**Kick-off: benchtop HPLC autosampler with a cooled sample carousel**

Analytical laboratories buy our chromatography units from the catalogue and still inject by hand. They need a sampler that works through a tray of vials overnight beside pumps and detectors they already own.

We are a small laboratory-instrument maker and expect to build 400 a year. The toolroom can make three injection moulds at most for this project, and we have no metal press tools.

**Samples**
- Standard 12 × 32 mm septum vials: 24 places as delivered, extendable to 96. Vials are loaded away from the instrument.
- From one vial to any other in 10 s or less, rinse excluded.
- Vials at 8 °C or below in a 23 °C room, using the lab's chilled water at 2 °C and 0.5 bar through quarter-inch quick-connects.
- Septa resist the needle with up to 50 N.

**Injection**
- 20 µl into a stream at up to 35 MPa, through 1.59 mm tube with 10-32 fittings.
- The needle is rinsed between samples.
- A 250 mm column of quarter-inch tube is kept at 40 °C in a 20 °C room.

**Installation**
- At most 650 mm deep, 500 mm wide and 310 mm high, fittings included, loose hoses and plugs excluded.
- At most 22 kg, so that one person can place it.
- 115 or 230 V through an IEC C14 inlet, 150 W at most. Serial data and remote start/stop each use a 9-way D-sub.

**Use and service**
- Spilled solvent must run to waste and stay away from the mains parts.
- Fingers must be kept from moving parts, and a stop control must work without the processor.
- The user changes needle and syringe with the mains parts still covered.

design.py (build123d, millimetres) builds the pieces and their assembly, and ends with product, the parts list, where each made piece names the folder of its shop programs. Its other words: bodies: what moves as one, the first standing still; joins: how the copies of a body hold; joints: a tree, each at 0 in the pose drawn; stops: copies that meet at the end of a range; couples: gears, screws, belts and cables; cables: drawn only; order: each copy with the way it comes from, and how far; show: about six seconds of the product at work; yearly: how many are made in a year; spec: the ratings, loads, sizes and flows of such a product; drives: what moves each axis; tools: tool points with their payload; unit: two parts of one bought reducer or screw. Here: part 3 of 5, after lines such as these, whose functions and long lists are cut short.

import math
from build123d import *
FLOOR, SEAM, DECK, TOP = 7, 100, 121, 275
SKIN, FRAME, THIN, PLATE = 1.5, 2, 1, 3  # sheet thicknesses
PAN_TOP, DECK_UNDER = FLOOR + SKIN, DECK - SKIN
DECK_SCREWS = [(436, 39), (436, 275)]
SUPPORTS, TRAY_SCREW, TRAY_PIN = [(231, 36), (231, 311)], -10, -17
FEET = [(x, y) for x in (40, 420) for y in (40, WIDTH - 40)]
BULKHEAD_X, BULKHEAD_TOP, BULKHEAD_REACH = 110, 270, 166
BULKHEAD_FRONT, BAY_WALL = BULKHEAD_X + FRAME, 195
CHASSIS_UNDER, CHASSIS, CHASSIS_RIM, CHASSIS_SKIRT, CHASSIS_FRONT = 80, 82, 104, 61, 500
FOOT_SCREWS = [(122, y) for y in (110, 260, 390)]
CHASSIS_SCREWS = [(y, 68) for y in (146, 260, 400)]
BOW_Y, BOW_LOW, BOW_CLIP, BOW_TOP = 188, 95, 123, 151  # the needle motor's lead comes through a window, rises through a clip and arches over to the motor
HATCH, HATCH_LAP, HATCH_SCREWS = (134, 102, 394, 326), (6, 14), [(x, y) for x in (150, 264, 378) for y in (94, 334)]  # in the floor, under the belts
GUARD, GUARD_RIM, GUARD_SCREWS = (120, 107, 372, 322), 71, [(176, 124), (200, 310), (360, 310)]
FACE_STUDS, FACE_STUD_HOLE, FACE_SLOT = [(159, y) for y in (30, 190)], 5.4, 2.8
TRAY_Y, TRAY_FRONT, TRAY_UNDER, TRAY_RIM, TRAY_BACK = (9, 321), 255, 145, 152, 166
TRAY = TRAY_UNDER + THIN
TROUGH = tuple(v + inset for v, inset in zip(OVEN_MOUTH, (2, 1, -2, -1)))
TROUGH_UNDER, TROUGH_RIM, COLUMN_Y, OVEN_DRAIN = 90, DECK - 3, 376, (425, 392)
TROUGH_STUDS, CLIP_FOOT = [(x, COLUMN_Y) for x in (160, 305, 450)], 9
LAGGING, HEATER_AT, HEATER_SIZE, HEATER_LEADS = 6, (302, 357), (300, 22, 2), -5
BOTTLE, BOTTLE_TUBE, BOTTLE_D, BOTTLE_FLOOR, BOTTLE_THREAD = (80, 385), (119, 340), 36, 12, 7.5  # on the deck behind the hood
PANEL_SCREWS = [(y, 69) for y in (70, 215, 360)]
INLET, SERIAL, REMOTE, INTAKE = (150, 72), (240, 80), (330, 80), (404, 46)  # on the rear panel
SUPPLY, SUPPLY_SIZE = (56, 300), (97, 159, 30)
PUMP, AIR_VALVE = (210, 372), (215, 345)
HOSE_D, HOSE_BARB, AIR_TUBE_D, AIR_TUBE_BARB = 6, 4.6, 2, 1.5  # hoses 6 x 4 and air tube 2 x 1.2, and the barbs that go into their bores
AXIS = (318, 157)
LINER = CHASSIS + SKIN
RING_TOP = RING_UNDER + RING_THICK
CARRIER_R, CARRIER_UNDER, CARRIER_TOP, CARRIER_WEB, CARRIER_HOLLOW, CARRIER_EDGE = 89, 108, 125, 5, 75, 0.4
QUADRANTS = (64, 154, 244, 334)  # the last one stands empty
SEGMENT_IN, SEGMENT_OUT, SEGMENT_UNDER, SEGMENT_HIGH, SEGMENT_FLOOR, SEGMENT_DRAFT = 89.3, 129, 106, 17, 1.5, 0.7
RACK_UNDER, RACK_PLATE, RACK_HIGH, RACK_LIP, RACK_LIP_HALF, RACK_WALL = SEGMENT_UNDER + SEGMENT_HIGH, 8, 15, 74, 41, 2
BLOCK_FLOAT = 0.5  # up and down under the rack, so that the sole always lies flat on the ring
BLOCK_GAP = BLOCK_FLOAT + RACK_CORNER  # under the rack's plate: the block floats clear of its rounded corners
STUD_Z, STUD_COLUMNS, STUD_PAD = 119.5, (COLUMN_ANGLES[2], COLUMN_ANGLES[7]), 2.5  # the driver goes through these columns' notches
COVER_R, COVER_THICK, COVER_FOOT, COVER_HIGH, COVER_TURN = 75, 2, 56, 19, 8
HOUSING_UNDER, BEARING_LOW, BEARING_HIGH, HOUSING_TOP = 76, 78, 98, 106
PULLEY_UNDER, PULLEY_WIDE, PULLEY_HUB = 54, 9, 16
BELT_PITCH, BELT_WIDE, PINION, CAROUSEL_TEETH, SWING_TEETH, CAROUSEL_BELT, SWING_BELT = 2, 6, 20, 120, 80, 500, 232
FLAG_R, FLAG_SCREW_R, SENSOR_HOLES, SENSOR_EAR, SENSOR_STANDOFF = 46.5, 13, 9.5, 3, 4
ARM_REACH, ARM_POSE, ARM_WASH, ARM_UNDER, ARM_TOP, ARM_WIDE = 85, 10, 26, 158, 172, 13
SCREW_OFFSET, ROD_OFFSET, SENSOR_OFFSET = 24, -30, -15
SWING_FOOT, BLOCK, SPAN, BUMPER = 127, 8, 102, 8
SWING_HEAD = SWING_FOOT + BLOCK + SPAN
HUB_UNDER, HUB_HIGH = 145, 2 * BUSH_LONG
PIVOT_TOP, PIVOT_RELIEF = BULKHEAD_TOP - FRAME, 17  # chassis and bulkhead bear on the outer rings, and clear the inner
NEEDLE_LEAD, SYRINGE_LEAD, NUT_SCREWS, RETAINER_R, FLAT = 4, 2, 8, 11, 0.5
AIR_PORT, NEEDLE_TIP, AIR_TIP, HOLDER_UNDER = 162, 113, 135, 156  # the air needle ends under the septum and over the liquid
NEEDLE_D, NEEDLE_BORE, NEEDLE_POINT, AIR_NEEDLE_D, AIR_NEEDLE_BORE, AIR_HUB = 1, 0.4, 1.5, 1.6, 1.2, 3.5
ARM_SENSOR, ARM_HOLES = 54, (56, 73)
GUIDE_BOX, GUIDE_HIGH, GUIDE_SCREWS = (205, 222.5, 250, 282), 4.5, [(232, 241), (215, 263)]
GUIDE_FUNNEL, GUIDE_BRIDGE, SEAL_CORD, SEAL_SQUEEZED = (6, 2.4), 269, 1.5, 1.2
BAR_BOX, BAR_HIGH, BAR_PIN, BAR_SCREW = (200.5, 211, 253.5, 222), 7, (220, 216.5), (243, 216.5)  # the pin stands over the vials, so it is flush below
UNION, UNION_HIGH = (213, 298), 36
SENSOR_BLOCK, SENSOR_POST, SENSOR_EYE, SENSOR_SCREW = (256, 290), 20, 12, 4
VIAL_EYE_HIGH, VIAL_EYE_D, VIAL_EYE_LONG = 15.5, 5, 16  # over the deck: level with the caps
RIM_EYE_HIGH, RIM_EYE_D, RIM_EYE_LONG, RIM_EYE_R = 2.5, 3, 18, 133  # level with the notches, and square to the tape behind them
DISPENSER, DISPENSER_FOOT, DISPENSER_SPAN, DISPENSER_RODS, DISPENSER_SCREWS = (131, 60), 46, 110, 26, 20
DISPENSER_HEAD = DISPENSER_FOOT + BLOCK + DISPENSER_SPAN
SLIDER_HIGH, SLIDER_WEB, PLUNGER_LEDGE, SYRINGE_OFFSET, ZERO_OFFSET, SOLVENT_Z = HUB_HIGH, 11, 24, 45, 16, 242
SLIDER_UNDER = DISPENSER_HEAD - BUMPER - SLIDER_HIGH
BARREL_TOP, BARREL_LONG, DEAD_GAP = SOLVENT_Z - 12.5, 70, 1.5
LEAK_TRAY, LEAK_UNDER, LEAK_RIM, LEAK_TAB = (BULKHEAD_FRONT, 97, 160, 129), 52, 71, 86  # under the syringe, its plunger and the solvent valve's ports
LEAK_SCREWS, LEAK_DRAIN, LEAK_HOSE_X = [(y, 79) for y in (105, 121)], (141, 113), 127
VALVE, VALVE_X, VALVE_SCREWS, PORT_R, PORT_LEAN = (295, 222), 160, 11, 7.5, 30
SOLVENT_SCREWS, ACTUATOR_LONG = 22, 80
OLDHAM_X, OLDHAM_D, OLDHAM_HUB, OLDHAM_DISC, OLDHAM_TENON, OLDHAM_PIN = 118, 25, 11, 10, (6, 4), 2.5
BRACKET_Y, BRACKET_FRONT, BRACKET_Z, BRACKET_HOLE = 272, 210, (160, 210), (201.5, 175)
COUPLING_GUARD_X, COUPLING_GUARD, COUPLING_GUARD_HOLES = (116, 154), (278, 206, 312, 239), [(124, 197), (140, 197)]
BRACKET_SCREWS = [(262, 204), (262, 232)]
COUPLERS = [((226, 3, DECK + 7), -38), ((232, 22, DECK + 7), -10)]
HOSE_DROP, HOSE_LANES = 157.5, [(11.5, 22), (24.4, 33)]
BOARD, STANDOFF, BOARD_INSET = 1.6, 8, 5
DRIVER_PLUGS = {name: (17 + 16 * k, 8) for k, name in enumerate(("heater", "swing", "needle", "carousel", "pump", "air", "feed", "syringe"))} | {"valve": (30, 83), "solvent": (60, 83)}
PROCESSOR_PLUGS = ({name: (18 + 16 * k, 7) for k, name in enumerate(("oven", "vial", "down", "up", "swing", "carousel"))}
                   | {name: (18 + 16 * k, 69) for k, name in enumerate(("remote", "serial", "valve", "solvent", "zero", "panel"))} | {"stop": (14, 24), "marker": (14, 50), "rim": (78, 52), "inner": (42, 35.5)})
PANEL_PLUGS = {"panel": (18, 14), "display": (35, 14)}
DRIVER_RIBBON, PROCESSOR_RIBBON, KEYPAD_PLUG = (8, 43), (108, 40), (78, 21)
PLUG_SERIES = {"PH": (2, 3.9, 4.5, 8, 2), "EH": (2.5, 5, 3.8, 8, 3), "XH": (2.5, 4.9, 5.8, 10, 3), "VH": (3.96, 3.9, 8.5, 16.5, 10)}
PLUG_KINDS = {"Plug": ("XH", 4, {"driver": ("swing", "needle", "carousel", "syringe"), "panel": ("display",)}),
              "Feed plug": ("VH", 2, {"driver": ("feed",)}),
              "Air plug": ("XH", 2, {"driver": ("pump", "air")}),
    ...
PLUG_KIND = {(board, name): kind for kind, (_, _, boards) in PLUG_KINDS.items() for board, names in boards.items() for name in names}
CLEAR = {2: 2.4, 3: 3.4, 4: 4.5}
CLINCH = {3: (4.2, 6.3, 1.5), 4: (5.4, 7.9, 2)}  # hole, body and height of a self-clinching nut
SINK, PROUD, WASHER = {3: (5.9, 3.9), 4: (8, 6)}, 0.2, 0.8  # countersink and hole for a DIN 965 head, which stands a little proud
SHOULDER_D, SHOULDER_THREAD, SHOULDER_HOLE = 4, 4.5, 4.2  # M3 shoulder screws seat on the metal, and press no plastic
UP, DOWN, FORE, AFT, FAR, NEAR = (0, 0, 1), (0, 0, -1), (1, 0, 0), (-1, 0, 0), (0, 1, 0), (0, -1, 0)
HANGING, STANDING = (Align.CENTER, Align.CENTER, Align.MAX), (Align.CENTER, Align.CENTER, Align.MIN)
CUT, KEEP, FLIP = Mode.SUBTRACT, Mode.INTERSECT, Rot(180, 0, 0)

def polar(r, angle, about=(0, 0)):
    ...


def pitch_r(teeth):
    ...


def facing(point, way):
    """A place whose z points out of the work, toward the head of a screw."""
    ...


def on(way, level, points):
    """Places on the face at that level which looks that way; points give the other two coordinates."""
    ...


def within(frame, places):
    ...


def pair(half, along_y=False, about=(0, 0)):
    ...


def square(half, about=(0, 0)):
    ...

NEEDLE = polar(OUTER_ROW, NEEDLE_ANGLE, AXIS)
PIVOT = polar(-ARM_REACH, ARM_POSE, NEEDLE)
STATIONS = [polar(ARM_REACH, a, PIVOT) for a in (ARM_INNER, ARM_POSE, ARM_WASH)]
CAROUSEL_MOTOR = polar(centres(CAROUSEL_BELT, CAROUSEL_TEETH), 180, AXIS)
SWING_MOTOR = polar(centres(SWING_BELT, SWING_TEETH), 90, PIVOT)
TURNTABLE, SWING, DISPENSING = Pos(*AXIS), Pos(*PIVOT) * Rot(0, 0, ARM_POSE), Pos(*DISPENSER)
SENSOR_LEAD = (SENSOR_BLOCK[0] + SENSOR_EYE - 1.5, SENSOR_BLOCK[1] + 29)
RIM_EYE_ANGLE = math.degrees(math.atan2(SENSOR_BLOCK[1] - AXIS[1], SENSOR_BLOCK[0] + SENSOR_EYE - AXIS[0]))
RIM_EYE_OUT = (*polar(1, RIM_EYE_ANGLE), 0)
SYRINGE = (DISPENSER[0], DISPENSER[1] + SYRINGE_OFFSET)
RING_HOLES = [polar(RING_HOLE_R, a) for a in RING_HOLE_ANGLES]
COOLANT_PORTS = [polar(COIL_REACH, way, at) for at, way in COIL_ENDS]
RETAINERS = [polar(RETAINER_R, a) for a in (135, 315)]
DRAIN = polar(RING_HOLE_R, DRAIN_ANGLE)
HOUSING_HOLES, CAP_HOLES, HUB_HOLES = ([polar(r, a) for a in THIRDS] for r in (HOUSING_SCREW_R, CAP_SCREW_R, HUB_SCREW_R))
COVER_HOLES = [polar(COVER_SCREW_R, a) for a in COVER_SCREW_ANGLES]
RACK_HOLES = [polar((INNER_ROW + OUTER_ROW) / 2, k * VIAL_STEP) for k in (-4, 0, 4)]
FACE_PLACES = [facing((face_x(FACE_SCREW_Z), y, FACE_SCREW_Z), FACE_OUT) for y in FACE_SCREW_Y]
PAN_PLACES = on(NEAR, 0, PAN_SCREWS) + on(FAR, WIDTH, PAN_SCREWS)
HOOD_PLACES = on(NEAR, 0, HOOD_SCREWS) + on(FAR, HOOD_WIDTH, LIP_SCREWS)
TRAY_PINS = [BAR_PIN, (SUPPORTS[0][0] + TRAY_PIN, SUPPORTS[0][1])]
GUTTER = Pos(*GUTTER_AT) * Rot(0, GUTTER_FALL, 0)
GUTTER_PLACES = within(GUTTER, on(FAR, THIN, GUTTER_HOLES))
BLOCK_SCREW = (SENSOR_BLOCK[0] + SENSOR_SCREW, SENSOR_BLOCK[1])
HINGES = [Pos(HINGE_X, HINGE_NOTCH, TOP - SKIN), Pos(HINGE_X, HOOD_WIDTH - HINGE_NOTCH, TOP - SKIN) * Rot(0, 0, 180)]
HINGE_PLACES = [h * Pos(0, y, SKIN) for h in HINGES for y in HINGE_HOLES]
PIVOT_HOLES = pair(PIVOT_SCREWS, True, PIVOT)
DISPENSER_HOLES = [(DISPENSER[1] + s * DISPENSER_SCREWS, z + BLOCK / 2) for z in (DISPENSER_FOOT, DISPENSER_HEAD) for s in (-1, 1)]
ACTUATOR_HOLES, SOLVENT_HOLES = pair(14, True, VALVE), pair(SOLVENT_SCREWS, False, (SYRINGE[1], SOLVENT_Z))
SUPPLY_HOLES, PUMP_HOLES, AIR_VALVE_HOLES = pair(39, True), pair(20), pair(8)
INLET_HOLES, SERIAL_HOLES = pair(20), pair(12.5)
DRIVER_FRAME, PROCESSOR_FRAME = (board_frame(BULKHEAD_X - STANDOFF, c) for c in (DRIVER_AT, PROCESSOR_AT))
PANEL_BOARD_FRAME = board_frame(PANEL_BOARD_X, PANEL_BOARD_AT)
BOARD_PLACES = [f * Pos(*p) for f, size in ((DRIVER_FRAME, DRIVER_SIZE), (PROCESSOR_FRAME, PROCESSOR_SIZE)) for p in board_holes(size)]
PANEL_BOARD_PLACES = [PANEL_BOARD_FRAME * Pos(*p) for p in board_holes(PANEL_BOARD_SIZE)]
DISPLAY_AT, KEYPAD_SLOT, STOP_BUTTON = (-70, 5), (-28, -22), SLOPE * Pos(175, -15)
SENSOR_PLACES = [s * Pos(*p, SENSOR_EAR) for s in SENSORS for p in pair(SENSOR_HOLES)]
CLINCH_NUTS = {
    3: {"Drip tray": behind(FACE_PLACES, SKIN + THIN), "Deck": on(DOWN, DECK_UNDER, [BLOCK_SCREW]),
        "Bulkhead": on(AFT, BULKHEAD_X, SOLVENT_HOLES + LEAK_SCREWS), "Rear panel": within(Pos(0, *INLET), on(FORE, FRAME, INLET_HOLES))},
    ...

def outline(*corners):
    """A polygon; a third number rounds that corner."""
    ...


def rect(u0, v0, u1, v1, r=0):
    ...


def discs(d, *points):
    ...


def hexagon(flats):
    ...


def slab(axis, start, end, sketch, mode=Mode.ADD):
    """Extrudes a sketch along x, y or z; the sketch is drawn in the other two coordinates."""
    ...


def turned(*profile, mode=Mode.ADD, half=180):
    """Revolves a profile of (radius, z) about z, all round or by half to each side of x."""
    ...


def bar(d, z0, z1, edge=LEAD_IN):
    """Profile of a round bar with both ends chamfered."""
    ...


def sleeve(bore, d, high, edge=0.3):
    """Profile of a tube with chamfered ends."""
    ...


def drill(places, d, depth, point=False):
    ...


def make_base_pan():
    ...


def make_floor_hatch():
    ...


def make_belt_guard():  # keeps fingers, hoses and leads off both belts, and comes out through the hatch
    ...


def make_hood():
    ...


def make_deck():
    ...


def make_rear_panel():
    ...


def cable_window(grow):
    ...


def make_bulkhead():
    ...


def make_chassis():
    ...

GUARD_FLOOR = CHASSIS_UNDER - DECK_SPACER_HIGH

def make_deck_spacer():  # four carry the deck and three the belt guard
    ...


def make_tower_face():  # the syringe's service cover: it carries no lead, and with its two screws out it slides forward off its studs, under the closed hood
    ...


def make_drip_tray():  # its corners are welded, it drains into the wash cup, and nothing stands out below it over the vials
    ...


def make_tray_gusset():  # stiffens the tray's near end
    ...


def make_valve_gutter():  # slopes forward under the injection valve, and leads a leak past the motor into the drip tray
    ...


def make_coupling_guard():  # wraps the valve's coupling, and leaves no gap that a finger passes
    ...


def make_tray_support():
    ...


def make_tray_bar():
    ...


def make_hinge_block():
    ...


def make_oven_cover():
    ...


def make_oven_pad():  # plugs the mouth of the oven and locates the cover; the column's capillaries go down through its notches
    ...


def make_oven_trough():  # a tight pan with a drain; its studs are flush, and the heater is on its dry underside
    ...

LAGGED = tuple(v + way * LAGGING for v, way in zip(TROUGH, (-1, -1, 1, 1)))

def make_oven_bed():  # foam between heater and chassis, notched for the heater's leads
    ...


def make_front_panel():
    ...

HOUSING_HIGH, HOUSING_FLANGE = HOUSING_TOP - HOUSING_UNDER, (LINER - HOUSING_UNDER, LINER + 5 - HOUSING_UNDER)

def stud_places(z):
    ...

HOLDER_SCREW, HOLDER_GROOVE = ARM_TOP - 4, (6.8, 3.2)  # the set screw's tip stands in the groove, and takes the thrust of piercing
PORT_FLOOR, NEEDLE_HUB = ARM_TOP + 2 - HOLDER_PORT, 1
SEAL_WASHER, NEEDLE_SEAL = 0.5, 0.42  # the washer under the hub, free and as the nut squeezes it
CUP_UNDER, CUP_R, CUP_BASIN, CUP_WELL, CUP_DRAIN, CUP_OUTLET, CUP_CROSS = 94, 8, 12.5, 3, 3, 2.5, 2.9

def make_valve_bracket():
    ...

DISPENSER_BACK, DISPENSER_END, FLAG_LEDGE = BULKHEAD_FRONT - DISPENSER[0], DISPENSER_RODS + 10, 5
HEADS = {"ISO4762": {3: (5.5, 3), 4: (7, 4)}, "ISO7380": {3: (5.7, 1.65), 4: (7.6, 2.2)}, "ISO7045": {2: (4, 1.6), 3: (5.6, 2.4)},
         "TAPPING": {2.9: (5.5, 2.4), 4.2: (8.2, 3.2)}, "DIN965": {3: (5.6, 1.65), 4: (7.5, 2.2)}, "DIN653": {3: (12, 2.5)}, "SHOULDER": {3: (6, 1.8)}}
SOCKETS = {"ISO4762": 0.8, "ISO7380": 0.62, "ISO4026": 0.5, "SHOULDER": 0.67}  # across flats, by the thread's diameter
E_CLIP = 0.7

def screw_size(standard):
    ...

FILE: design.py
def make_screw(standard):
    kind, d, long = screw_size(standard)
    r = d / 2
    shank = [(0, -long), (0.1 * d, -long), (r, 0.8 * d - long)] if kind == "TAPPING" else [(0, -long), (0.77 * r, -long), (r, 0.12 * d - long)]
    if kind == "SHOULDER":
        shank += [(r, SHOULDER_THREAD - long), (SHOULDER_D / 2, SHOULDER_THREAD - long)]
        r = SHOULDER_D / 2
    across, high = HEADS[kind][d] if kind in HEADS else (d, 0)
    a = across / 2
    head = {"ISO4026": [(r, 0)], "DIN965": [(r, -high), (a, a - r - high), (a, 0)], "ISO4762": [(r, 0), (a, 0), (a, 0.9 * high), (0.9 * a, high)],
            "DIN653": [(r, 0), (a, 0), (a, high)],
            "ISO7380": [(r, 0), (a, 0), (a, 0.15 * high), (0.75 * a, 0.7 * high), (0.4 * a, high)]}.get(kind, [(r, 0), (a, 0), (a, 0.45 * high), (0.85 * a, 0.8 * high), (0.57 * a, high)])
    top = head[-1][1]
    with BuildPart() as p:
        turned(*shank, *head, (0, top))
        if kind in SOCKETS:
            slab("z", top - (0.5 * d if kind == "ISO4026" else 0.55 * high), top, hexagon(SOCKETS[kind] * d), CUT)
        elif kind != "DIN653":
            for axis in "xy":
                slab(axis, -0.11 * d, 0.11 * d, outline((-0.55 * d, top), (-0.12 * d, top - 0.42 * d), (0.12 * d, top - 0.42 * d), (0.55 * d, top)), CUT)
    return p.part


def make_round(*profile):
    """A bought part that is round throughout."""
    with BuildPart() as p:
        turned(*profile)
    return p.part


def make_tube(bore, d, z0, z1):
    return make_round((bore / 2, z0), (d / 2, z0), (d / 2, z1), (bore / 2, z1))


def make_outer_ring(bore, d, wide):
    """A ball bearing's outer ring with its balls and shields."""
    return make_round((bore / 2, 0), *sleeve(bore, d, wide)[1:5], (bore / 2, wide))


def make_nut(d, flats, high, collar=0):
    """With a collar, a nylon-insert nut."""
    with BuildPart() as p:
        slab("z", 0, high, hexagon(flats))
        if collar:
            turned((0, high), (0.47 * flats, high), (0.4 * flats, high + collar), (0, high + collar))
        drill(on(UP, high + collar, [(0, 0)]), d, high + collar)
    return p.part


def make_clinch_nut(d):
    hole, body, high = CLINCH[d]
    return make_round((d / 2, -0.9), (hole / 2, -0.9), (hole / 2, 0), (body / 2, 0), (body / 2, high), (d / 2, high))


def make_stud(d, long):
    """A self-clinching stud; its flush head is left off"""
    return make_round((0, 0), (d / 2, 0), (d / 2, long - 0.12 * d), (0.38 * d, long), (0, long))


def make_face_stud():
    r, neck = FACE_STUD_HOLE / 2 + 0.02, -SKIN - 0.2
    return make_round((0, FRAME), (r, FRAME), (r, 0), (1.25, 0), (1.25, neck), (2.25, neck), (2.25, neck - 1), (0, neck - 1))


def make_e_clip():
    with BuildPart() as p:
        slab("z", 0, E_CLIP, discs(12))
        slab("z", 0, E_CLIP, discs(6), CUT)
        slab("z", 0, E_CLIP, rect(0, -2.65, 6, 2.65), CUT)
    return p.part


def make_ball(d):
    with BuildPart() as p:
        Sphere(d / 2)
    return p.part


def make_screw_lock():  # takes the 4-40 UNC thumb screw of a D-sub plug
    with BuildPart() as p:
        slab("z", 0, 4, hexagon(4.75))
        turned((0, -6), (1.2, -6), (1.5, -5.7), (1.5, 0), (0, 0))
        drill(on(UP, 4, [(0, 0)]), 2.85, 3.5)
    return p.part


def make_grommet(hole, bore):
    r, lip = hole / 2, hole / 2 + 1.2
    return make_round((bore / 2, -1.5), (lip, -1.5), (lip, 0), (r, 0), (r, FRAME), (lip, FRAME), (lip, FRAME + 1.5), (bore / 2, FRAME + 1.5))


def make_edge_strip():
    with BuildPart() as p:
        slab("x", 0, FRAME, cable_window(0))
        for x in (-1, FRAME):
            slab("x", x, x + 1, cable_window(2.5))
        slab("x", -1, FRAME + 1, cable_window(-1), CUT)
    return p.part


CLIP_EYE = 5.5


def make_cable_clip():
    with BuildPart() as p:
        slab("z", 0, 1.5, rect(-7, -7, 7, 7, 2))
        slab("x", -3, 3, discs(9, (0, CLIP_EYE)))
        slab("x", -3, 3, discs(5.4, (0, CLIP_EYE)), CUT)
    return p.part


def make_hose_clamp():
    with BuildPart() as p:
        slab("z", 0, 5, discs(10.8))
        slab("z", 0, 5, rect(4.5, -2, 7.5, 2, 0.5))
        slab("z", 0, 5, discs(9.6), CUT)
    return p.part


def make_o_ring(bore):
    with BuildPart() as p:
        Torus((bore + SEAL_CORD) / 2, SEAL_CORD / 2)
    return p.part


def make_air_barb():
    with BuildPart() as p:
        turned((0, -3), (1.5, -3), (1.5, 0), (2.2, 0), (2.2, 7), (0, 7))
        slab("x", -6, 0, discs(AIR_TUBE_BARB, (0, 5)))
        drill(on(DOWN, -3, [(0, 0)]), 1.2, 8.5)
        drill(on(AFT, -6, [(0, 5)]), 0.9, 6)
    return p.part


# ---------------------------------------------------------------- bought: drives
NEMA17, NEMA14 = (42, 15.5, 24), (35, 13, 16)  # face, half the screw square, shaft
MOTOR_LONG = 34


def make_stator(face, holes, shaft):
    half, cut = face / 2, face / 2 - 4
    with BuildPart() as p:
        slab("z", -MOTOR_LONG, 0, outline(*[(a * u, b * v) for a, b in ((1, 1), (-1, 1), (-1, -1), (1, -1)) for u, v in ((half, cut), (cut, half))[::a * b]]))
        slab("z", 0, 2, discs(22))
        slab("z", -MOTOR_LONG + 1, -MOTOR_LONG + 9, rect(half, -7, half + 4, 7))
        drill(on(UP, 2, [(0, 0)]), 5.1, 30)
        drill(on(UP, 0, square(holes)), 3, 5)
    return p.part


def make_shaft(d, z0, z1, flat):
    """A shaft with a flat toward x for its set screw, between the two levels given."""
    with BuildPart() as p:
        turned(*bar(d, z0, z1))
        slab("z", *flat, rect(d / 2 - FLAT, -d, d, d), CUT)
    return p.part

def make_pivot_rod():
    """Flats clock the pulley, the foot and the head; the groove is for the clip under the lower bearing."""
    with BuildPart() as p:
        add(make_shaft(8, PULLEY_UNDER + 1, PIVOT_TOP + 1, (HUB_TOP - 9, HUB_TOP)))
        for z in (SWING_FOOT, SWING_HEAD):
            slab("z", z + 1, z + BLOCK - 1, rect(-4, 4 - FLAT, 4, 5), CUT)
        turned((3, CHASSIS - E_CLIP - 0.05), (5, CHASSIS - E_CLIP - 0.05), (5, CHASSIS), (3, CHASSIS), mode=CUT)
    return p.part


def make_pinned_shaft(z0, z1, pin):
    with BuildPart() as p:
        turned(*bar(6, z0, z1))
        drill(on(FORE, 3, [(0, pin)]), OLDHAM_PIN, 6)
    return p.part


def make_oldham_hub():
    """Its tenon and its cross pin both lie along x."""
    r, (wide, high) = OLDHAM_D / 2, OLDHAM_TENON
    with BuildPart() as p:
        slab("z", 0, OLDHAM_HUB, discs(OLDHAM_D))
        slab("z", OLDHAM_HUB, OLDHAM_HUB + high, rect(-r, -wide / 2, r, wide / 2))
        slab("z", 0, OLDHAM_HUB + high, discs(OLDHAM_D), KEEP)
        drill(on(DOWN, 0, [(0, 0)]), 6.02, OLDHAM_HUB + high)
        drill(on(FORE, r, [(0, OLDHAM_HUB / 2)]), OLDHAM_PIN, OLDHAM_D)
    return p.part


def make_oldham_disc():
    """It slides on both tenons, so the valve's rotor feels no offset of the two shafts; 0.2 of end play each side takes their angle."""
    r, (wide, deep) = OLDHAM_D / 2, OLDHAM_TENON
    with BuildPart() as p:
        slab("z", 0.2, OLDHAM_DISC - 0.2, discs(OLDHAM_D))
        slab("z", 0, deep + 0.2, rect(-r, -wide / 2, r, wide / 2), CUT)
        slab("z", OLDHAM_DISC - deep - 0.2, OLDHAM_DISC, rect(-wide / 2, -r, wide / 2, r), CUT)
    return p.part


def make_rotor(face, holes, shaft):
    return make_shaft(5, -27.9, shaft, (4, shaft))


def tooth_r(teeth):
    return pitch_r(teeth) - 0.25


def make_pulley(teeth, bore, top):
    r, hub = tooth_r(teeth), PULLEY_HUB / 2
    rim = max(r + 1.5, hub)
    with BuildPart() as p:
        with BuildSketch() as toothed:
            Circle(r)
            with PolarLocations(r - 0.2, teeth):
                Circle(0.55, mode=CUT)
        slab("z", 1, PULLEY_WIDE - 1, toothed.sketch)
        for z in (0, PULLEY_WIDE - 1):
            slab("z", z, z + 1, discs(2 * rim))
        slab("z", PULLEY_WIDE, top - PULLEY_UNDER, discs(PULLEY_HUB))
        drill(on(DOWN, 0, [(0, 0)]), bore, top - PULLEY_UNDER)
        drill(on(AFT, -hub, [(0, top - 4.5 - PULLEY_UNDER)]), 3, hub)
        if teeth > PINION:
            drill(on(UP, PULLEY_WIDE, pair(FLAG_SCREW_R, True)), 3, 7)
    return p.part


def make_belt(teeth, apart):
    """From the large pulley at the origin to the pinion along x; its teeth are left off"""
    def hull(grow):
        a, b = tooth_r(teeth) + grow, tooth_r(PINION) + grow
        angle = math.degrees(math.acos((a - b) / apart))
        with BuildSketch() as s:
            with BuildLine():
                ThreePointArc(polar(a, angle), (-a, 0), polar(a, -angle))
                Line(polar(a, -angle), polar(b, -angle, (apart, 0)))
                ThreePointArc(polar(b, -angle, (apart, 0)), (apart + b, 0), polar(b, angle, (apart, 0)))
                Line(polar(b, angle, (apart, 0)), polar(a, angle))
            make_face()
        return s.sketch
    with BuildPart() as p:
        slab("z", 0, BELT_WIDE, hull(0.9))
        slab("z", 0, BELT_WIDE, hull(0.02), CUT)
    return p.part


def make_coupling(low, high, screw):
    with BuildPart() as p:
        turned((low / 2, 0), (8, 0), (8, 20), (high / 2, 20), (high / 2, 10.5), (low / 2, 10.5))
        drill(on(FORE, 8, [(0, 5), (0, 15.5)]), screw, 8)
    return p.part


def make_lead_screw(span):
    """Its origin is the shoulder under the thrust bearing, which a nut on its end holds."""
    end = 9 - span
    return make_round((0, end), (3.6, end), (4, end + 0.4), (4, 0), (2.5, 0), (2.5, 10.1), (2.1, 10.5), (0, 10.5))


def make_lead_nut(long):
    with BuildPart() as p:
        turned((4.05, -long), (5.1, -long), (5.1, 0), (11, 0), (11, 3.5), (4.05, 3.5))
        drill(on(UP, 3.5, pair(NUT_SCREWS, True)), CLEAR[3], 3.5)
    return p.part


def make_slot_sensor():
    with BuildPart() as p:
        slab("z", 0, SENSOR_EAR, rect(-12.5, -3.2, 12.5, 3.2, 2))
        for x0, x1 in ((-6.3, -2.5), (2.5, 6.3)):
            slab("z", SENSOR_EAR, 12, rect(x0, -3.2, x1, 3.2))
        drill(on(UP, SENSOR_EAR, pair(SENSOR_HOLES)), 3.2, SENSOR_EAR)
    return p.part


def make_arm_sensor():
    with BuildPart() as p:
        slab("z", 0, 5, rect(-9, -6, 9, 3, 1))
        drill(on(UP, 5, pair(5)), 2.2, 5)
    return p.part


# ---------------------------------------------------------------- bought: liquid and air
VALVE_FACE, NEEDLE_PORT, FINGERTIGHT = 37, 3, 19
PORTS = [Pos(*polar(PORT_R, a), VALVE_FACE) * Rot(0, 0, a) * Rot(0, 0 if a % 180 == 90 else PORT_LEAN, 0) for a in range(30, 390, 60)]  # 10-32 UNF nuts on 1.59 mm tube
VALVE_FRAME = Plane(origin=(VALVE_X, *VALVE), x_dir=FAR, z_dir=FORE).location


def make_valve_body():
    with BuildPart() as p:
        turned((0, 0), (18, 0), (18, 19.5), (17, 19.5), (17, 22), (18, 22), (18, 24.5), (17.5, 24.5), (17.5, 25), (18, 25), (18, 31), (11.5, 31), (11.5, VALVE_FACE), (0, VALVE_FACE))
        with Locations(*on(UP, 31, [polar(14.8, a) for a in (90, 210, 330)])):
            Cylinder(2.8, 4.5, align=STANDING)
        for port in PORTS:
            with Locations(port * Pos(0, 0, -2)):
                Cylinder(2.4, 7, align=STANDING)
            if port is not PORTS[NEEDLE_PORT]:
                extrude(hexagon(6.35).moved(port * Pos(0, 0, 5)), 7)
        drill([port * Pos(0, 0, 12) for port in PORTS], 1.6, 6)
        drill([PORTS[NEEDLE_PORT] * Pos(0, 0, 5)], 4.83, 7)
        drill(on(DOWN, 0, [(0, 0)]), 6.1, 22)
        drill(on(DOWN, 0, pair(VALVE_SCREWS)), 4, 8)
    return p.part


def make_port_fitting():  # on the needle's line, which is changed by hand
    return make_round((0.85, -2), (2.415, -2), (2.415, 6), (3.6, 13), (3.6, FINGERTIGHT - 4), (4.5, FINGERTIGHT - 4), (4.5, FINGERTIGHT), (0.85, FINGERTIGHT))


LOOP_AT, LOOP_R, LOOP_TOP, LOOP_PITCH, LOOP_TURNS = (66, 1), 11.5, -9, 2.2, 4.5


def make_sample_loop():
    """Its origin is on the valve's axis, at the mounting face; the bore of 0.25 is left off"""
    nut = VALVE_FACE + 12
    coil = Helix(LOOP_PITCH, LOOP_PITCH * LOOP_TURNS, LOOP_R).moved(Pos(*LOOP_AT, LOOP_TOP) * Rot(0, 0, 90) * FLIP)
    with BuildPart() as p:
        with BuildLine() as path:
            Line((nut - 5, 0, PORT_R), (nut + 1, 0, PORT_R))
            Bezier((nut + 1, 0, PORT_R), (nut + 12, 0, PORT_R), coil @ 0 - (coil % 0) * 10, coil @ 0)
            add(coil)
            Bezier(coil @ 1, coil @ 1 + (coil % 1) * 14, (nut + 4, -9, -9), (nut + 7, 0, -PORT_R), (nut + 1, 0, -PORT_R))
            Line((nut + 1, 0, -PORT_R), (nut - 5, 0, -PORT_R))
        with BuildSketch(Plane.YZ.offset(nut - 5)):
            with Locations((0, PORT_R)):
                Circle(1.59 / 2)
        sweep(path=path.wire())
    return p.part


def make_actuator():
    with BuildPart() as p:
        turned((0, -ACTUATOR_LONG), (15, -ACTUATOR_LONG), (15, 14 - ACTUATOR_LONG), (17.5, 14 - ACTUATOR_LONG), (17.5, -24), (18.5, -24), (18.5, 0), (6, 0), (6, 3), (0, 3))
        drill(on(UP, 3, [(0, 0)]), 6.1, 20)
        drill(on(UP, 0, pair(14, True)), 3, 8)
    return p.part


def make_solvent_valve():  # 1/4-28 UNF ports
    reach = SYRINGE[0] - BULKHEAD_FRONT
    with BuildPart() as p:
        slab("z", -50, 0, discs(25))
        slab("z", 0, 3, rect(-SOLVENT_SCREWS - 5, -14, SOLVENT_SCREWS + 5, 14, 4))
        slab("z", 3, reach + 11, rect(-12, -12, 12, 12, 2))
        for way, level in ((FORE, 12), (FAR, 12)):
            with Locations(*on(way, level, [(0, reach)])):
                Cylinder(3.5, 6, align=STANDING)
        drill(on(UP, reach + 11, [(0, 0)]), 8.1, 26)
        drill(on(NEAR, -12, [(0, reach)]), 6.35, 6)
        drill(on(UP, 3, pair(SOLVENT_SCREWS)), CLEAR[3], 3)
    return p.part


def make_barrel():  # its origin is the shoulder under the valve; the tip seals on the floor of the port
    return make_round((1.2, -BARREL_LONG), (5, -BARREL_LONG), (5, 6 - BARREL_LONG), (4, 6 - BARREL_LONG), (4, -8), (5, -8), (5, 0), (3.175, 0), (3.175, 6.5), (0.4, 6.5), (0.4, -3), (1.2, -3))


def make_plunger():
    long = BARREL_TOP - 3 - DEAD_GAP - SLIDER_UNDER - PLUNGER_LEDGE
    return make_round((1.5, 0), (4, 0), (4, 8), (1.15, 8), (1.15, long), (0, long), (0, 6.5), (1.5, 6.5))


def make_coupler():
    with BuildPart() as p:
        turned((0, 0), (6.3, 0), (6.3, 17), (4.6, 17), (4.6, 19), (5.3, 19), (5.3, 26), (4, 26), (4, 28), (5.3, 28), (5.3, 30.5), (3.8, 30.5), (3.8, 35.5), (0, 35.5))
        slab("z", 0, 13, hexagon(14))
        drill(on(DOWN, 0, [(0, 0)]), 5, 36)
        drill(on(DOWN, 0, [(0, 0)]), 10, 11)
    return p.part


def make_coolant_hose(k):
    coupler, (y, z), port = COUPLER_FRAMES[k], HOSE_LANES[k], Vector(*COOLANT_PORTS[k]) + Vector(*AXIS)
    corners = [(coupler * Pos(0, 0, v)).position for v in (11, -14)] + [(HOSE_DROP, y, DECK + 7), (HOSE_DROP, y, z), (port.X, port.Y, z), (port.X, port.Y, CHASSIS_UNDER - 2)]
    with BuildPart() as p:
        with BuildLine() as path:
            FilletPolyline(*corners, radius=30)
        with BuildSketch(coupler * Pos(0, 0, 11)):
            Circle(5)
            Circle(3, mode=CUT)
        sweep(path=path.wire())
    return p.part


def make_air_needle():  # follows the sample needle through its hole in the septum; the air leaves by its open end, so no pocket holds liquid
    r, bore, nut = AIR_NEEDLE_D / 2, AIR_NEEDLE_BORE / 2, HOLDER_UNDER - 2.5
    with BuildPart() as p:
        turned((0, AIR_TIP), (bore + 0.1, AIR_TIP), (r, AIR_TIP + 1), (r, nut), (1.5, nut), (1.5, HOLDER_UNDER + AIR_HUB - 0.3), (1.2, HOLDER_UNDER + AIR_HUB), (0, HOLDER_UNDER + AIR_HUB))
        slab("z", nut, HOLDER_UNDER, hexagon(5))
        drill(on(DOWN, AIR_TIP, [(0, 0)]), AIR_NEEDLE_BORE, HOLDER_UNDER + AIR_HUB - AIR_TIP)
    return p.part


def make_sample_needle():  # its closed cone parts the septum without cutting a core, and it draws through a side port; the sample tube butts on its hub
    r, bore, cone, seat_z = NEEDLE_D / 2, NEEDLE_BORE / 2, NEEDLE_TIP + NEEDLE_POINT, PORT_FLOOR + NEEDLE_SEAL
    with BuildPart() as p:
        turned((0, NEEDLE_TIP), (0.1, NEEDLE_TIP), (r, cone), (r, seat_z), (2.05, seat_z), (2.05, seat_z + NEEDLE_HUB), (bore, seat_z + NEEDLE_HUB), (bore, cone + 0.1), (0, cone + 0.1))
        drill(on(FORE, r, [(0, cone + 0.3)]), 0.35, r)
    return p.part


FERRULE_CONE = [(1.8, 2), (1.1, 5)]


def make_ferrule():  # grips the 1.6 mm sample tube and seals it on the needle's hub
    return make_round((0.82, 0), (2.05, 0), (2.05, 2), *FERRULE_CONE, (0.82, 5))


def make_needle_fitting():  # its origin is that of the ferrule
    return make_round(*FERRULE_CONE[::-1], (2.5, 2), (2.5, 8), (3.2, 8), (3.2, 14.5), (0.85, 14.5), (0.85, 5.5))


def make_vial():
    return make_round((0, 0), (5.8, 0), (5.8, 23), (4, 26), (5.6, 26), (5.6, 32), (2.8, 32), (2.8, 31), (1.2, 31), (1.2, 30), (3, 30), (3, 25), (4.8, 22), (4.8, 1), (0, 1))


def make_air_pump():
    with BuildPart() as p:
        slab("z", 0, 8, rect(-27, -14, 27, 14, 3))
        slab("x", -30, 8, discs(24, (0, 19)))
        slab("x", 8, 30, rect(-14, 6, 14, 33, 4))
        slab("x", 30, 37, discs(HOSE_BARB, (-7, 24), (7, 24)))
        drill(on(DOWN, 0, PUMP_HOLES), 3, 6)
    return p.part


def make_air_valve():
    with BuildPart() as p:
        slab("z", 0, 14, rect(-12, -8, 12, 8, 1))
        slab("z", 14, 34, discs(15))
        slab("x", 0, 18, discs(HOSE_BARB, (0, 10)))
        slab("x", -18, 0, discs(AIR_TUBE_BARB, (0, 10)))
        drill(on(DOWN, 0, AIR_VALVE_HOLES), 3, 6)
    return p.part


def make_drain_spigot():
    return make_round((2.2, -20), (2.5, -20), (2.5, -1), (3.5, 0), (3.2, 0), (2.2, -1))


# ---------------------------------------------------------------- bought: oven
def make_heater():
    """It hangs from its sticky face; the boss at the rear end holds thermostat, fuse and lead joints."""
    long, wide, thick = HEATER_SIZE
    with BuildPart() as p:
        slab("z", -thick, 0, rect(-long / 2, -wide / 2, long / 2, wide / 2, 0.5))
        slab("z", -thick - 4.5, -thick, rect(-long / 2, HEATER_LEADS - 6, 12 - long / 2, HEATER_LEADS + 6, 0.5))
    return p.part


def make_oven_jacket():
    """Foam tape round the trough's walls, from the bed up to the deck."""
    with BuildPart() as p:
        slab("z", CHASSIS + LAGGING, DECK_UNDER, rect(*LAGGED, LAGGING))
        slab("z", CHASSIS + LAGGING, DECK_UNDER, rect(*TROUGH), CUT)
    return p.part


def make_column_clip():
    """Its origin is the hole in its foot."""
    y, z = -CLIP_FOOT, 9
    with BuildPart() as p:
        slab("x", -5, 5, outline((y - 1, 0), (4, 0), (4, 0.8), (y + 1, 0.8), (y + 1, z), (y - 1, z)))
        slab("x", -5, 5, discs(7.4, (y, z)))
        slab("x", -5, 5, discs(6.2, (y, z)), CUT)
        slab("x", -5, 5, rect(y - 2.6, z, y + 2.6, z + 4), CUT)
        drill(on(UP, 0.8, [(0, 0)]), 3.2, 0.8)
    return p.part


# ---------------------------------------------------------------- bought: electrics
def make_supply():
    x, y, high = SUPPLY_SIZE[0] / 2, SUPPLY_SIZE[1] / 2, SUPPLY_SIZE[2]
    with BuildPart() as p:
        slab("z", 0, high, rect(-x, -y + 14, x, y, 1))
        slab("z", 0, 20, rect(-x + 4, -y, x - 4, -y + 14))
        drill(on(DOWN, 0, SUPPLY_HOLES), 3, 6)
    return p.part


def make_inlet():  # IEC 60320 C14
    with BuildPart() as p:
        slab("x", -2.5, 0, rect(-25, -27, 25, 27, 6))
        slab("x", 0, 45, rect(-13.7, -23.7, 13.7, 23.7, 2))
        slab("x", -2.5, 14, outline((-12, -21), (12, -21), (12, -9), (7, -4), (-7, -4), (-12, -9)), CUT)
        slab("x", -5, -2.5, rect(-9, 9, 9, 21, 1))
        drill(on(AFT, -2.5, INLET_HOLES), CLEAR[3], 2.5)
    return p.part


def make_d_sub():
    with BuildPart() as p:
        slab("x", 0, 1, rect(-15.4, -6.3, 15.4, 6.3, 1))
        slab("x", -6, 0, outline((-8.2, 4, 2), (8.2, 4, 2), (7, -4, 2), (-7, -4, 2)))
        slab("x", 1, 13, rect(-8.7, -5.2, 8.7, 5.2, 2))
        slab("x", 1, 4, discs(5.4, *SERIAL_HOLES))
        drill(on(AFT, 0, SERIAL_HOLES), 3, 4)
    return p.part


def make_earth_tag():
    with BuildPart() as p:
        slab("z", 0, 0.8, discs(9))
        slab("z", 0, 0.8, rect(0, -2.5, 16, 2.5))
        slab("z", 0.8, 4, rect(9, -2.5, 16, 2.5))
        drill(on(UP, 0.8, [(0, 0)]), 4.3, 0.8)
    return p.part


def make_block(long, wide, high):
    """A bought part that is a plain block: plug or display."""
    with BuildPart() as p:
        slab("z", 0, high, rect(-long / 2, -wide / 2, long / 2, wide / 2, 0.5))
    return p.part


def make_plug(kind):
    """Header and plug, mated."""
    series, ways, _ = PLUG_KINDS[kind]
    pitch, ends, wide, high, _ = PLUG_SERIES[series]
    return make_block((ways - 1) * pitch + ends, wide, high)


def make_stop_button():
    return make_round((0, -22), (5, -22), (5, -14), (6, -14), (6, 0), (9, 0), (9, 2), (7, 2), (7, 5.5), (6, 6.5), (0, 6.5))


def make_keypad():
    with BuildPart() as p:
        slab("z", 0, 0.6, rect(-120, -28, 120, 34, 4))
        with BuildSketch() as keys:
            with Locations((45, 0)):
                with GridLocations(20, 18, 6, 3):
                    RectangleRounded(14, 12, 2)
        slab("z", 0.6, 1.1, keys.sketch)
        slab("z", 0, 0.6, rect(DISPLAY_AT[0] - 32, DISPLAY_AT[1] - 7, DISPLAY_AT[0] + 32, DISPLAY_AT[1] + 7, 1), CUT)
    return p.part


# ---------------------------------------------------------------- where the copies stand
PINION_TOP, HUB_TOP = 73, BEARING_LOW
CAROUSEL_PULLEY, SWING_PULLEY = TURNTABLE * Pos(0, 0, PULLEY_UNDER) * Rot(0, 0, 90), SWING * Pos(0, 0, PULLEY_UNDER)
PINIONS = [Pos(*at, PULLEY_UNDER) * Rot(0, 0, 90 * k) for at, k in ((CAROUSEL_MOTOR, 1), (SWING_MOTOR, -1))]
BELT_MOTORS = [Pos(*at, CHASSIS) * Rot(0, 0, a) * FLIP for at, a in ((CAROUSEL_MOTOR, 90), (SWING_MOTOR, 180))]
BELT_ROTORS = [p * Pos(0, 0, CHASSIS - PULLEY_UNDER) * Rot(0, 0, 180) * FLIP for p in PINIONS]
SCREW_AXES = [SWING * Pos(SCREW_OFFSET, 0, SWING_FOOT), DISPENSING * Pos(0, 0, DISPENSER_FOOT)]
SCREW_MOTORS = [SCREW_AXES[0] * Rot(0, 0, -90), SCREW_AXES[1] * Rot(0, 0, 90)]
SCREW_TOPS = [a * Pos(0, 0, BLOCK + span) for a, span in zip(SCREW_AXES, (SPAN, DISPENSER_SPAN))]
COUPLINGS = [a * Pos(0, 0, 6) for a in SCREW_AXES]
NUTS = [SWING * Pos(SCREW_OFFSET, 0, ARM_TOP), DISPENSING * Pos(0, 0, SLIDER_UNDER + SLIDER_HIGH)]
ARM, SLIDER = SWING * Pos(0, 0, HUB_UNDER), DISPENSING * Pos(0, 0, SLIDER_UNDER)
HOLDER = SWING * Pos(ARM_REACH, 0, HOLDER_UNDER)
PIVOT_HOUSINGS = [Pos(*PIVOT, CHASSIS), Pos(*PIVOT, PIVOT_TOP) * FLIP]
BUMPED_RODS = [SWING * Pos(ROD_OFFSET, 0, SWING_FOOT)] + [DISPENSING * Pos(*p, DISPENSER_FOOT) for p in pair(DISPENSER_RODS, True)]
OLDHAM, OLDHAM_LONG = VALVE_FRAME * Pos(0, 0, OLDHAM_X - VALVE_X), 2 * OLDHAM_HUB + OLDHAM_DISC
OLDHAM_HUBS = [OLDHAM, OLDHAM * Pos(0, 0, OLDHAM_LONG) * Rot(0, 0, 90) * FLIP]
OLDHAM_PINS = [hub * Pos(0, 0, OLDHAM_HUB / 2) * Rot(0, 90, 0) for hub in OLDHAM_HUBS]
ACTUATOR_PIN, ROTOR_PIN = OLDHAM_X + OLDHAM_HUB / 2 - BULKHEAD_X, OLDHAM_X + OLDHAM_LONG - OLDHAM_HUB / 2 - VALVE_X
ACTUATOR_FRAME = VALVE_FRAME * Pos(0, 0, BULKHEAD_X - VALVE_X)
SOLVENT_FRAME = Plane(origin=(BULKHEAD_FRONT, SYRINGE[1], SOLVENT_Z), x_dir=FAR, z_dir=FORE).location
SEGMENTS = [TURNTABLE * Pos(0, 0, SEGMENT_UNDER) * Rot(0, 0, q) for q in QUADRANTS[:3]]
RACK = TURNTABLE * Pos(0, 0, RACK_UNDER) * Rot(0, 0, QUADRANTS[2])
VIAL_BLOCK = RACK * Pos(0, 0, RING_TOP - RACK_UNDER)
LOADED = 8  # vials in the rack, under the drip tray
COUPLER_FRAMES = [Pos(*at) * Rot(0, 0, a) * Plane.YZ.location for at, a in COUPLERS]
ARM_SENSOR_FRAME = SWING * Pos(ARM_SENSOR, -ARM_WIDE / 2, ARM_TOP - 5) * Rot(90, 0, 0)
AIR_BARB = SWING * Pos(ARM_REACH, -4, AIR_PORT) * Rot(90, 0, 0)
VIAL_EYE = facing((SENSOR_BLOCK[0] + SENSOR_EYE, SENSOR_BLOCK[1] - 6, DECK + VIAL_EYE_HIGH), FAR)
RIM_EYE = facing((*polar(RIM_EYE_R, RIM_EYE_ANGLE, AXIS), DECK + RIM_EYE_HIGH), RIM_EYE_OUT)
GROMMETS = [facing((0, *INTAKE), FORE), Pos(*SENSOR_LEAD, DECK - FRAME), Pos(*STATIONS[2], CHASSIS_UNDER), Pos(*BOTTLE_TUBE, DECK - FRAME)]
CLIPS = [Pos(220, 418, PAN_TOP), Pos(380, 418, PAN_TOP), Pos(60, 195, PAN_TOP) * Rot(0, 0, 90), Pos(BULKHEAD_FRONT, BOW_Y, BOW_CLIP) * Rot(0, 90, 0),
         Pos(142, 200, BULKHEAD_TOP - FRAME) * FLIP, Pos(220, 402, PAN_TOP), Pos(360, 402, PAN_TOP)]
WASHERS = on(UP, TRAY + GUIDE_HIGH, GUIDE_SCREWS) + [top * p for top in SCREW_TOPS for p in on(DOWN, 0, RETAINERS)]
HEATER, WASH_CUP, SAMPLE_PORT = Pos(*HEATER_AT, TROUGH_UNDER), Pos(*STATIONS[2], CUP_UNDER), Pos(*NEEDLE, PORT_FLOOR + NEEDLE_SEAL + NEEDLE_HUB)
SPIGOTS = [TURNTABLE * Pos(*DRAIN, LINER), Pos(*OVEN_DRAIN, TROUGH_UNDER + SKIN), Pos(*LEAK_DRAIN, LEAK_UNDER + SKIN)]
PLUGS = {(board, name): frame * Pos(*at, BOARD) for board, frame, places in (("driver", DRIVER_FRAME, DRIVER_PLUGS), ("processor", PROCESSOR_FRAME, PROCESSOR_PLUGS), ("panel", PANEL_BOARD_FRAME, PANEL_PLUGS))
         for name, at in places.items()}
PLUGS_OF = {kind: [key for key in PLUGS if PLUG_KIND[key] == kind] for kind in PLUG_KINDS}
RIBBONS = [DRIVER_FRAME * Pos(*DRIVER_RIBBON, BOARD), PROCESSOR_FRAME * Pos(*PROCESSOR_RIBBON, BOARD)]
RIBBON_HIGH = 12


def set_screws(frames, way, level, points):
    return [f * p for f in frames for p in on(way, level, points)]


def shouldered(grip):
    return f"SHOULDER M3x{grip + SHOULDER_THREAD:g}"


# Set screws, the lead screws' nuts, and the screws that join metal to metal in the drives and the moving bodies go in with medium threadlocker.
# It would crack ABS, so the screws of segments, rack, centre cover, ring base and front panel go in dry, as does the plunger's thumb screw; a shoulder screw locks on its shoulder.
SCREWS = {
    "Case screw": ("DIN965 M4x8", [p * Pos(0, 0, PROUD) for p in PAN_PLACES + HOOD_PLACES + on(UP, DECK, DECK_SCREWS)]),
    "Hinge screw": ("DIN965 M3x6", [p * Pos(0, 0, PROUD) for p in HINGE_PLACES]),
    "Hatch screw": ("ISO7380 M4x6", on(DOWN, FLOOR - THIN, HATCH_SCREWS)),
    "Guard screw": ("ISO7380 M4x10", on(UP, CHASSIS, GUARD_SCREWS) + on(DOWN, GUARD_FLOOR - SKIN, GUARD_SCREWS)),
    "Floor screw": ("ISO7380 M4x6", on(DOWN, FLOOR, FOOT_SCREWS)),
    "Unit screw": ("ISO7380 M3x6", [Pos(*at) * p for at, holes in ((SUPPLY, SUPPLY_HOLES), (PUMP, PUMP_HOLES), (AIR_VALVE, AIR_VALVE_HOLES)) for p in on(DOWN, FLOOR, holes)]),
    "Bulkhead screw": ("ISO4762 M4x8", on(AFT, BULKHEAD_X, CHASSIS_SCREWS + BRACKET_SCREWS)),
    "Dispenser screw": ("ISO4762 M4x10", on(AFT, BULKHEAD_X, DISPENSER_HOLES)),
    "Actuator screw": ("ISO4762 M3x8", on(FORE, BULKHEAD_FRONT, ACTUATOR_HOLES)),
    "Solvent screw": ("ISO4762 M3x8", on(FORE, BULKHEAD_FRONT + 3, SOLVENT_HOLES)),
    "Leak tray screw": ("ISO7045 M3x6", on(FORE, BULKHEAD_FRONT + SKIN, LEAK_SCREWS)),
    "Valve screw": ("ISO4762 M4x8", on(AFT, VALVE_X - PLATE, pair(VALVE_SCREWS, False, VALVE))),
    "Board screw": ("ISO7045 M3x6", [b * Pos(0, 0, BOARD) for b in BOARD_PLACES]),
    "Pivot screw": ("ISO7380 M4x10", on(DOWN, CHASSIS_UNDER, PIVOT_HOLES) + on(UP, BULKHEAD_TOP, PIVOT_HOLES)),
    "Face screw": ("ISO7045 M3x6", FACE_PLACES),
    "Gutter screw": ("ISO7045 M3x5", GUTTER_PLACES),
    "Coupling guard screw": ("ISO7045 M3x5", on(FAR, BRACKET_Y + PLATE + THIN, COUPLING_GUARD_HOLES)),
    "Spacer screw": ("ISO7380 M4x10", on(DOWN, CHASSIS_UNDER, DECK_SCREWS + SUPPORTS)),
    "Support screw": ("ISO4762 M4x30", on(UP, TRAY_UNDER - 4.5, SUPPORTS)),
    "Tray screw": ("ISO7380 M3x8", on(UP, TRAY, [(SUPPORTS[1][0] + TRAY_SCREW, SUPPORTS[1][1])])),
    "Guide screw": ("ISO7380 M3x6", [w * Pos(0, 0, WASHER) for w in WASHERS[:2]]),
    "Retainer screw": ("ISO7380 M3x6", [w * Pos(0, 0, WASHER) for w in WASHERS[2:]]),
    "Bar screw": ("ISO7380 M3x6", on(DOWN, TRAY_UNDER, [BAR_SCREW, UNION])),
    "Ring screw": ("ISO4762 M4x22", within(TURNTABLE, on(DOWN, CHASSIS_UNDER, RING_HOLES))),
    "Housing screw": ("ISO4762 M4x12", within(TURNTABLE, on(UP, HOUSING_UNDER + HOUSING_FLANGE[1], HOUSING_HOLES))),
    "Cap screw": ("ISO7380 M3x8", within(TURNTABLE, on(UP, HOUSING_TOP + SKIN, CAP_HOLES))),
    "Hub screw": ("ISO7380 M4x12", within(TURNTABLE, on(UP, CARRIER_TOP, HUB_HOLES))),

    "Cover screw": (shouldered(COVER_THICK), within(TURNTABLE, on(UP, CARRIER_TOP + COVER_THICK, COVER_HOLES))),
    "Segment screw": (shouldered(STUD_PAD), [TURNTABLE * p * Pos(0, 0, STUD_PAD) for p in stud_places(STUD_Z)]),
    "Rack screw": (shouldered(BLOCK_FLOAT + RACK_WALL + BLOCK_GAP), within(RACK, on(UP, RACK_PLATE + BLOCK_FLOAT, RACK_HOLES))),
    "Spindle screw": ("ISO7380 M4x10", on(DOWN, PULLEY_UNDER - 1, [AXIS])),
    "Belt motor screw": ("ISO4762 M3x6", [m * p for m in BELT_MOTORS for p in on(UP, FRAME, square(NEMA17[1]))]),
    "Screw motor screw": ("ISO4762 M3x12", [m * p for m in SCREW_AXES for p in on(UP, BLOCK, square(NEMA14[1]))]),
    "Flag screw": ("ISO7380 M3x6", set_screws((CAROUSEL_PULLEY, SWING_PULLEY), UP, PULLEY_WIDE + THIN, pair(FLAG_SCREW_R, True))),
    "Home switch screw": ("ISO7045 M3x6", SENSOR_PLACES[:4]),
    "End switch screw": ("ISO7045 M3x10", SENSOR_PLACES[4:]),
    "Nut screw": ("ISO7380 M3x10", set_screws(NUTS, UP, 3.5, pair(NUT_SCREWS, True))),
    "Rod set screw": ("ISO4026 M4x6", [SWING * p for z in (SWING_FOOT, SWING_HEAD) for x, flat in ((0, FLAT), (ROD_OFFSET, 0)) for p in on(NEAR, flat - 10, [(x, z + BLOCK / 2)])]
                      + [DISPENSING * p for z in (DISPENSER_FOOT, DISPENSER_HEAD) for way in (NEAR, FAR) for p in on(way, way[1] * DISPENSER_END, [(0, z + BLOCK / 2)])]),
    "Pulley set screw": ("ISO4026 M3x4", set_screws((CAROUSEL_PULLEY, SWING_PULLEY), AFT, FLAT - 8, [(0, HUB_TOP - 4.5 - PULLEY_UNDER)])),
    "Pinion set screw": ("ISO4026 M3x5", set_screws(PINIONS, AFT, FLAT - 7.5, [(0, PINION_TOP - 4.5 - PULLEY_UNDER)])),
    "Coupling set screw": ("ISO4026 M3x4", [c * p for c in COUPLINGS for p in on(FORE, 6.5 - FLAT, [(0, 5)]) + on(FORE, 8, [(0, 15.5)])]),
    "Holder set screw": ("ISO4026 M3x4", set_screws([SWING], FORE, ARM_REACH + HOLDER_GROOVE[0] / 2 + 4, [(0, HOLDER_SCREW)])),
    "Block screw": ("ISO7045 M3x25", on(UP, DECK + 19, [BLOCK_SCREW])),
    "Arm sensor screw": ("ISO7045 M2x12", set_screws([ARM_SENSOR_FRAME], UP, 5, pair(5))),
    "Plunger screw": ("DIN653 M3x16", on(DOWN, SLIDER_UNDER + PLUNGER_LEDGE - SLIDER_WEB, [SYRINGE])),
    "Panel screw": ("TAPPING 4.2x16", on(AFT, CHASSIS_FRONT - FRAME, PANEL_SCREWS)),
    "Panel board screw": ("TAPPING 2.9x9.5", [b * Pos(0, 0, BOARD) for b in PANEL_BOARD_PLACES]),
    "Socket screw": ("ISO7045 M3x6", within(Pos(0, *INLET), on(AFT, -2.5, INLET_HOLES))),
}


def screws(name):
    standard, places = SCREWS[name]
    return placed(make_screw(standard), places)


def clinch_nuts(d):
    return placed(make_clinch_nut(d), sum(CLINCH_NUTS[d].values(), []))


def plugs(kind):
    return placed(make_plug(kind), [PLUGS[key] for key in PLUGS_OF[kind]])


def placed(piece, places):
    return [place * piece for place in places]


if __name__ == "__main__":
    assembly = Compound(children=[
        Location() * make_base_pan(),  # Base pan-1
        Pos(0, 0, FLOOR - THIN) * make_floor_hatch(),  # Floor hatch-1
        Location() * make_belt_guard(),  # Belt guard-1
        Location() * make_hood(),  # Hood-1
        Location() * make_deck(),  # Deck-1
        Location() * make_rear_panel(),  # Rear panel-1
        Location() * make_bulkhead(),  # Bulkhead-1
        Location() * make_chassis(),  # Chassis-1
        Location() * make_tower_face(),  # Tower face-1
        Location() * make_drip_tray(),  # Drip tray-1
        Location() * make_tray_gusset(),  # Tray gusset-1
        Location() * make_oven_cover(),  # Oven cover-1
        Location() * make_oven_trough(),  # Oven trough-1
        Location() * make_front_panel(),  # Front panel-1
        Location() * make_valve_bracket(),  # Valve bracket-1
        GUTTER * make_valve_gutter(),  # Valve gutter-1
        Location() * make_coupling_guard(),  # Coupling guard-1
        Pos(0, 0, DECK_UNDER) * make_oven_pad(),  # Oven pad-1
        Pos(0, 0, CHASSIS) * make_oven_bed(),  # Oven bed-1
        Location() * make_oven_jacket(),  # Oven jacket-1
        *placed(make_face_stud(), on(UP, BULKHEAD_TOP - FRAME, FACE_STUDS)),  # Face stud
        *placed(make_round((0, 0), (1.5, 0), (1.5, 4.4), (1, 5), (0, 5)), on(UP, TRAY_UNDER, TRAY_PINS[:1]) + on(DOWN, TRAY, TRAY_PINS[1:])),  # Tray pin
        *placed(make_tube(3, 4.2, 0, 5), on(UP, TRAY_UNDER, GUIDE_SCREWS)),  # Guide standoff
        *placed(make_deck_spacer(), on(UP, CHASSIS, DECK_SCREWS + SUPPORTS) + on(UP, GUARD_FLOOR, GUARD_SCREWS)),  # Deck spacer
        *placed(make_tray_support(), on(UP, DECK, SUPPORTS)),  # Tray support
        Pos(*BAR_BOX[:2], TRAY) * make_tray_bar(),  # Tray bar-1
        *placed(make_hinge_block(), HINGES),  # Hinge block
        *placed(make_round((0, -7), (8.4, -7), (10, 0), (0, 0)), on(UP, FLOOR, FEET)),  # Foot
        *placed(make_tube(4.3, 10, CHASSIS, TROUGH_UNDER), on(UP, 0, TROUGH_STUDS)),  # Trough spacer
        *placed(make_stud(4, 20), on(DOWN, TROUGH_UNDER + SKIN, TROUGH_STUDS)),  # Trough stud
        *placed(make_nut(4, 7, 3.2, 1.8), on(DOWN, CHASSIS_UNDER, TROUGH_STUDS)),  # Trough nut
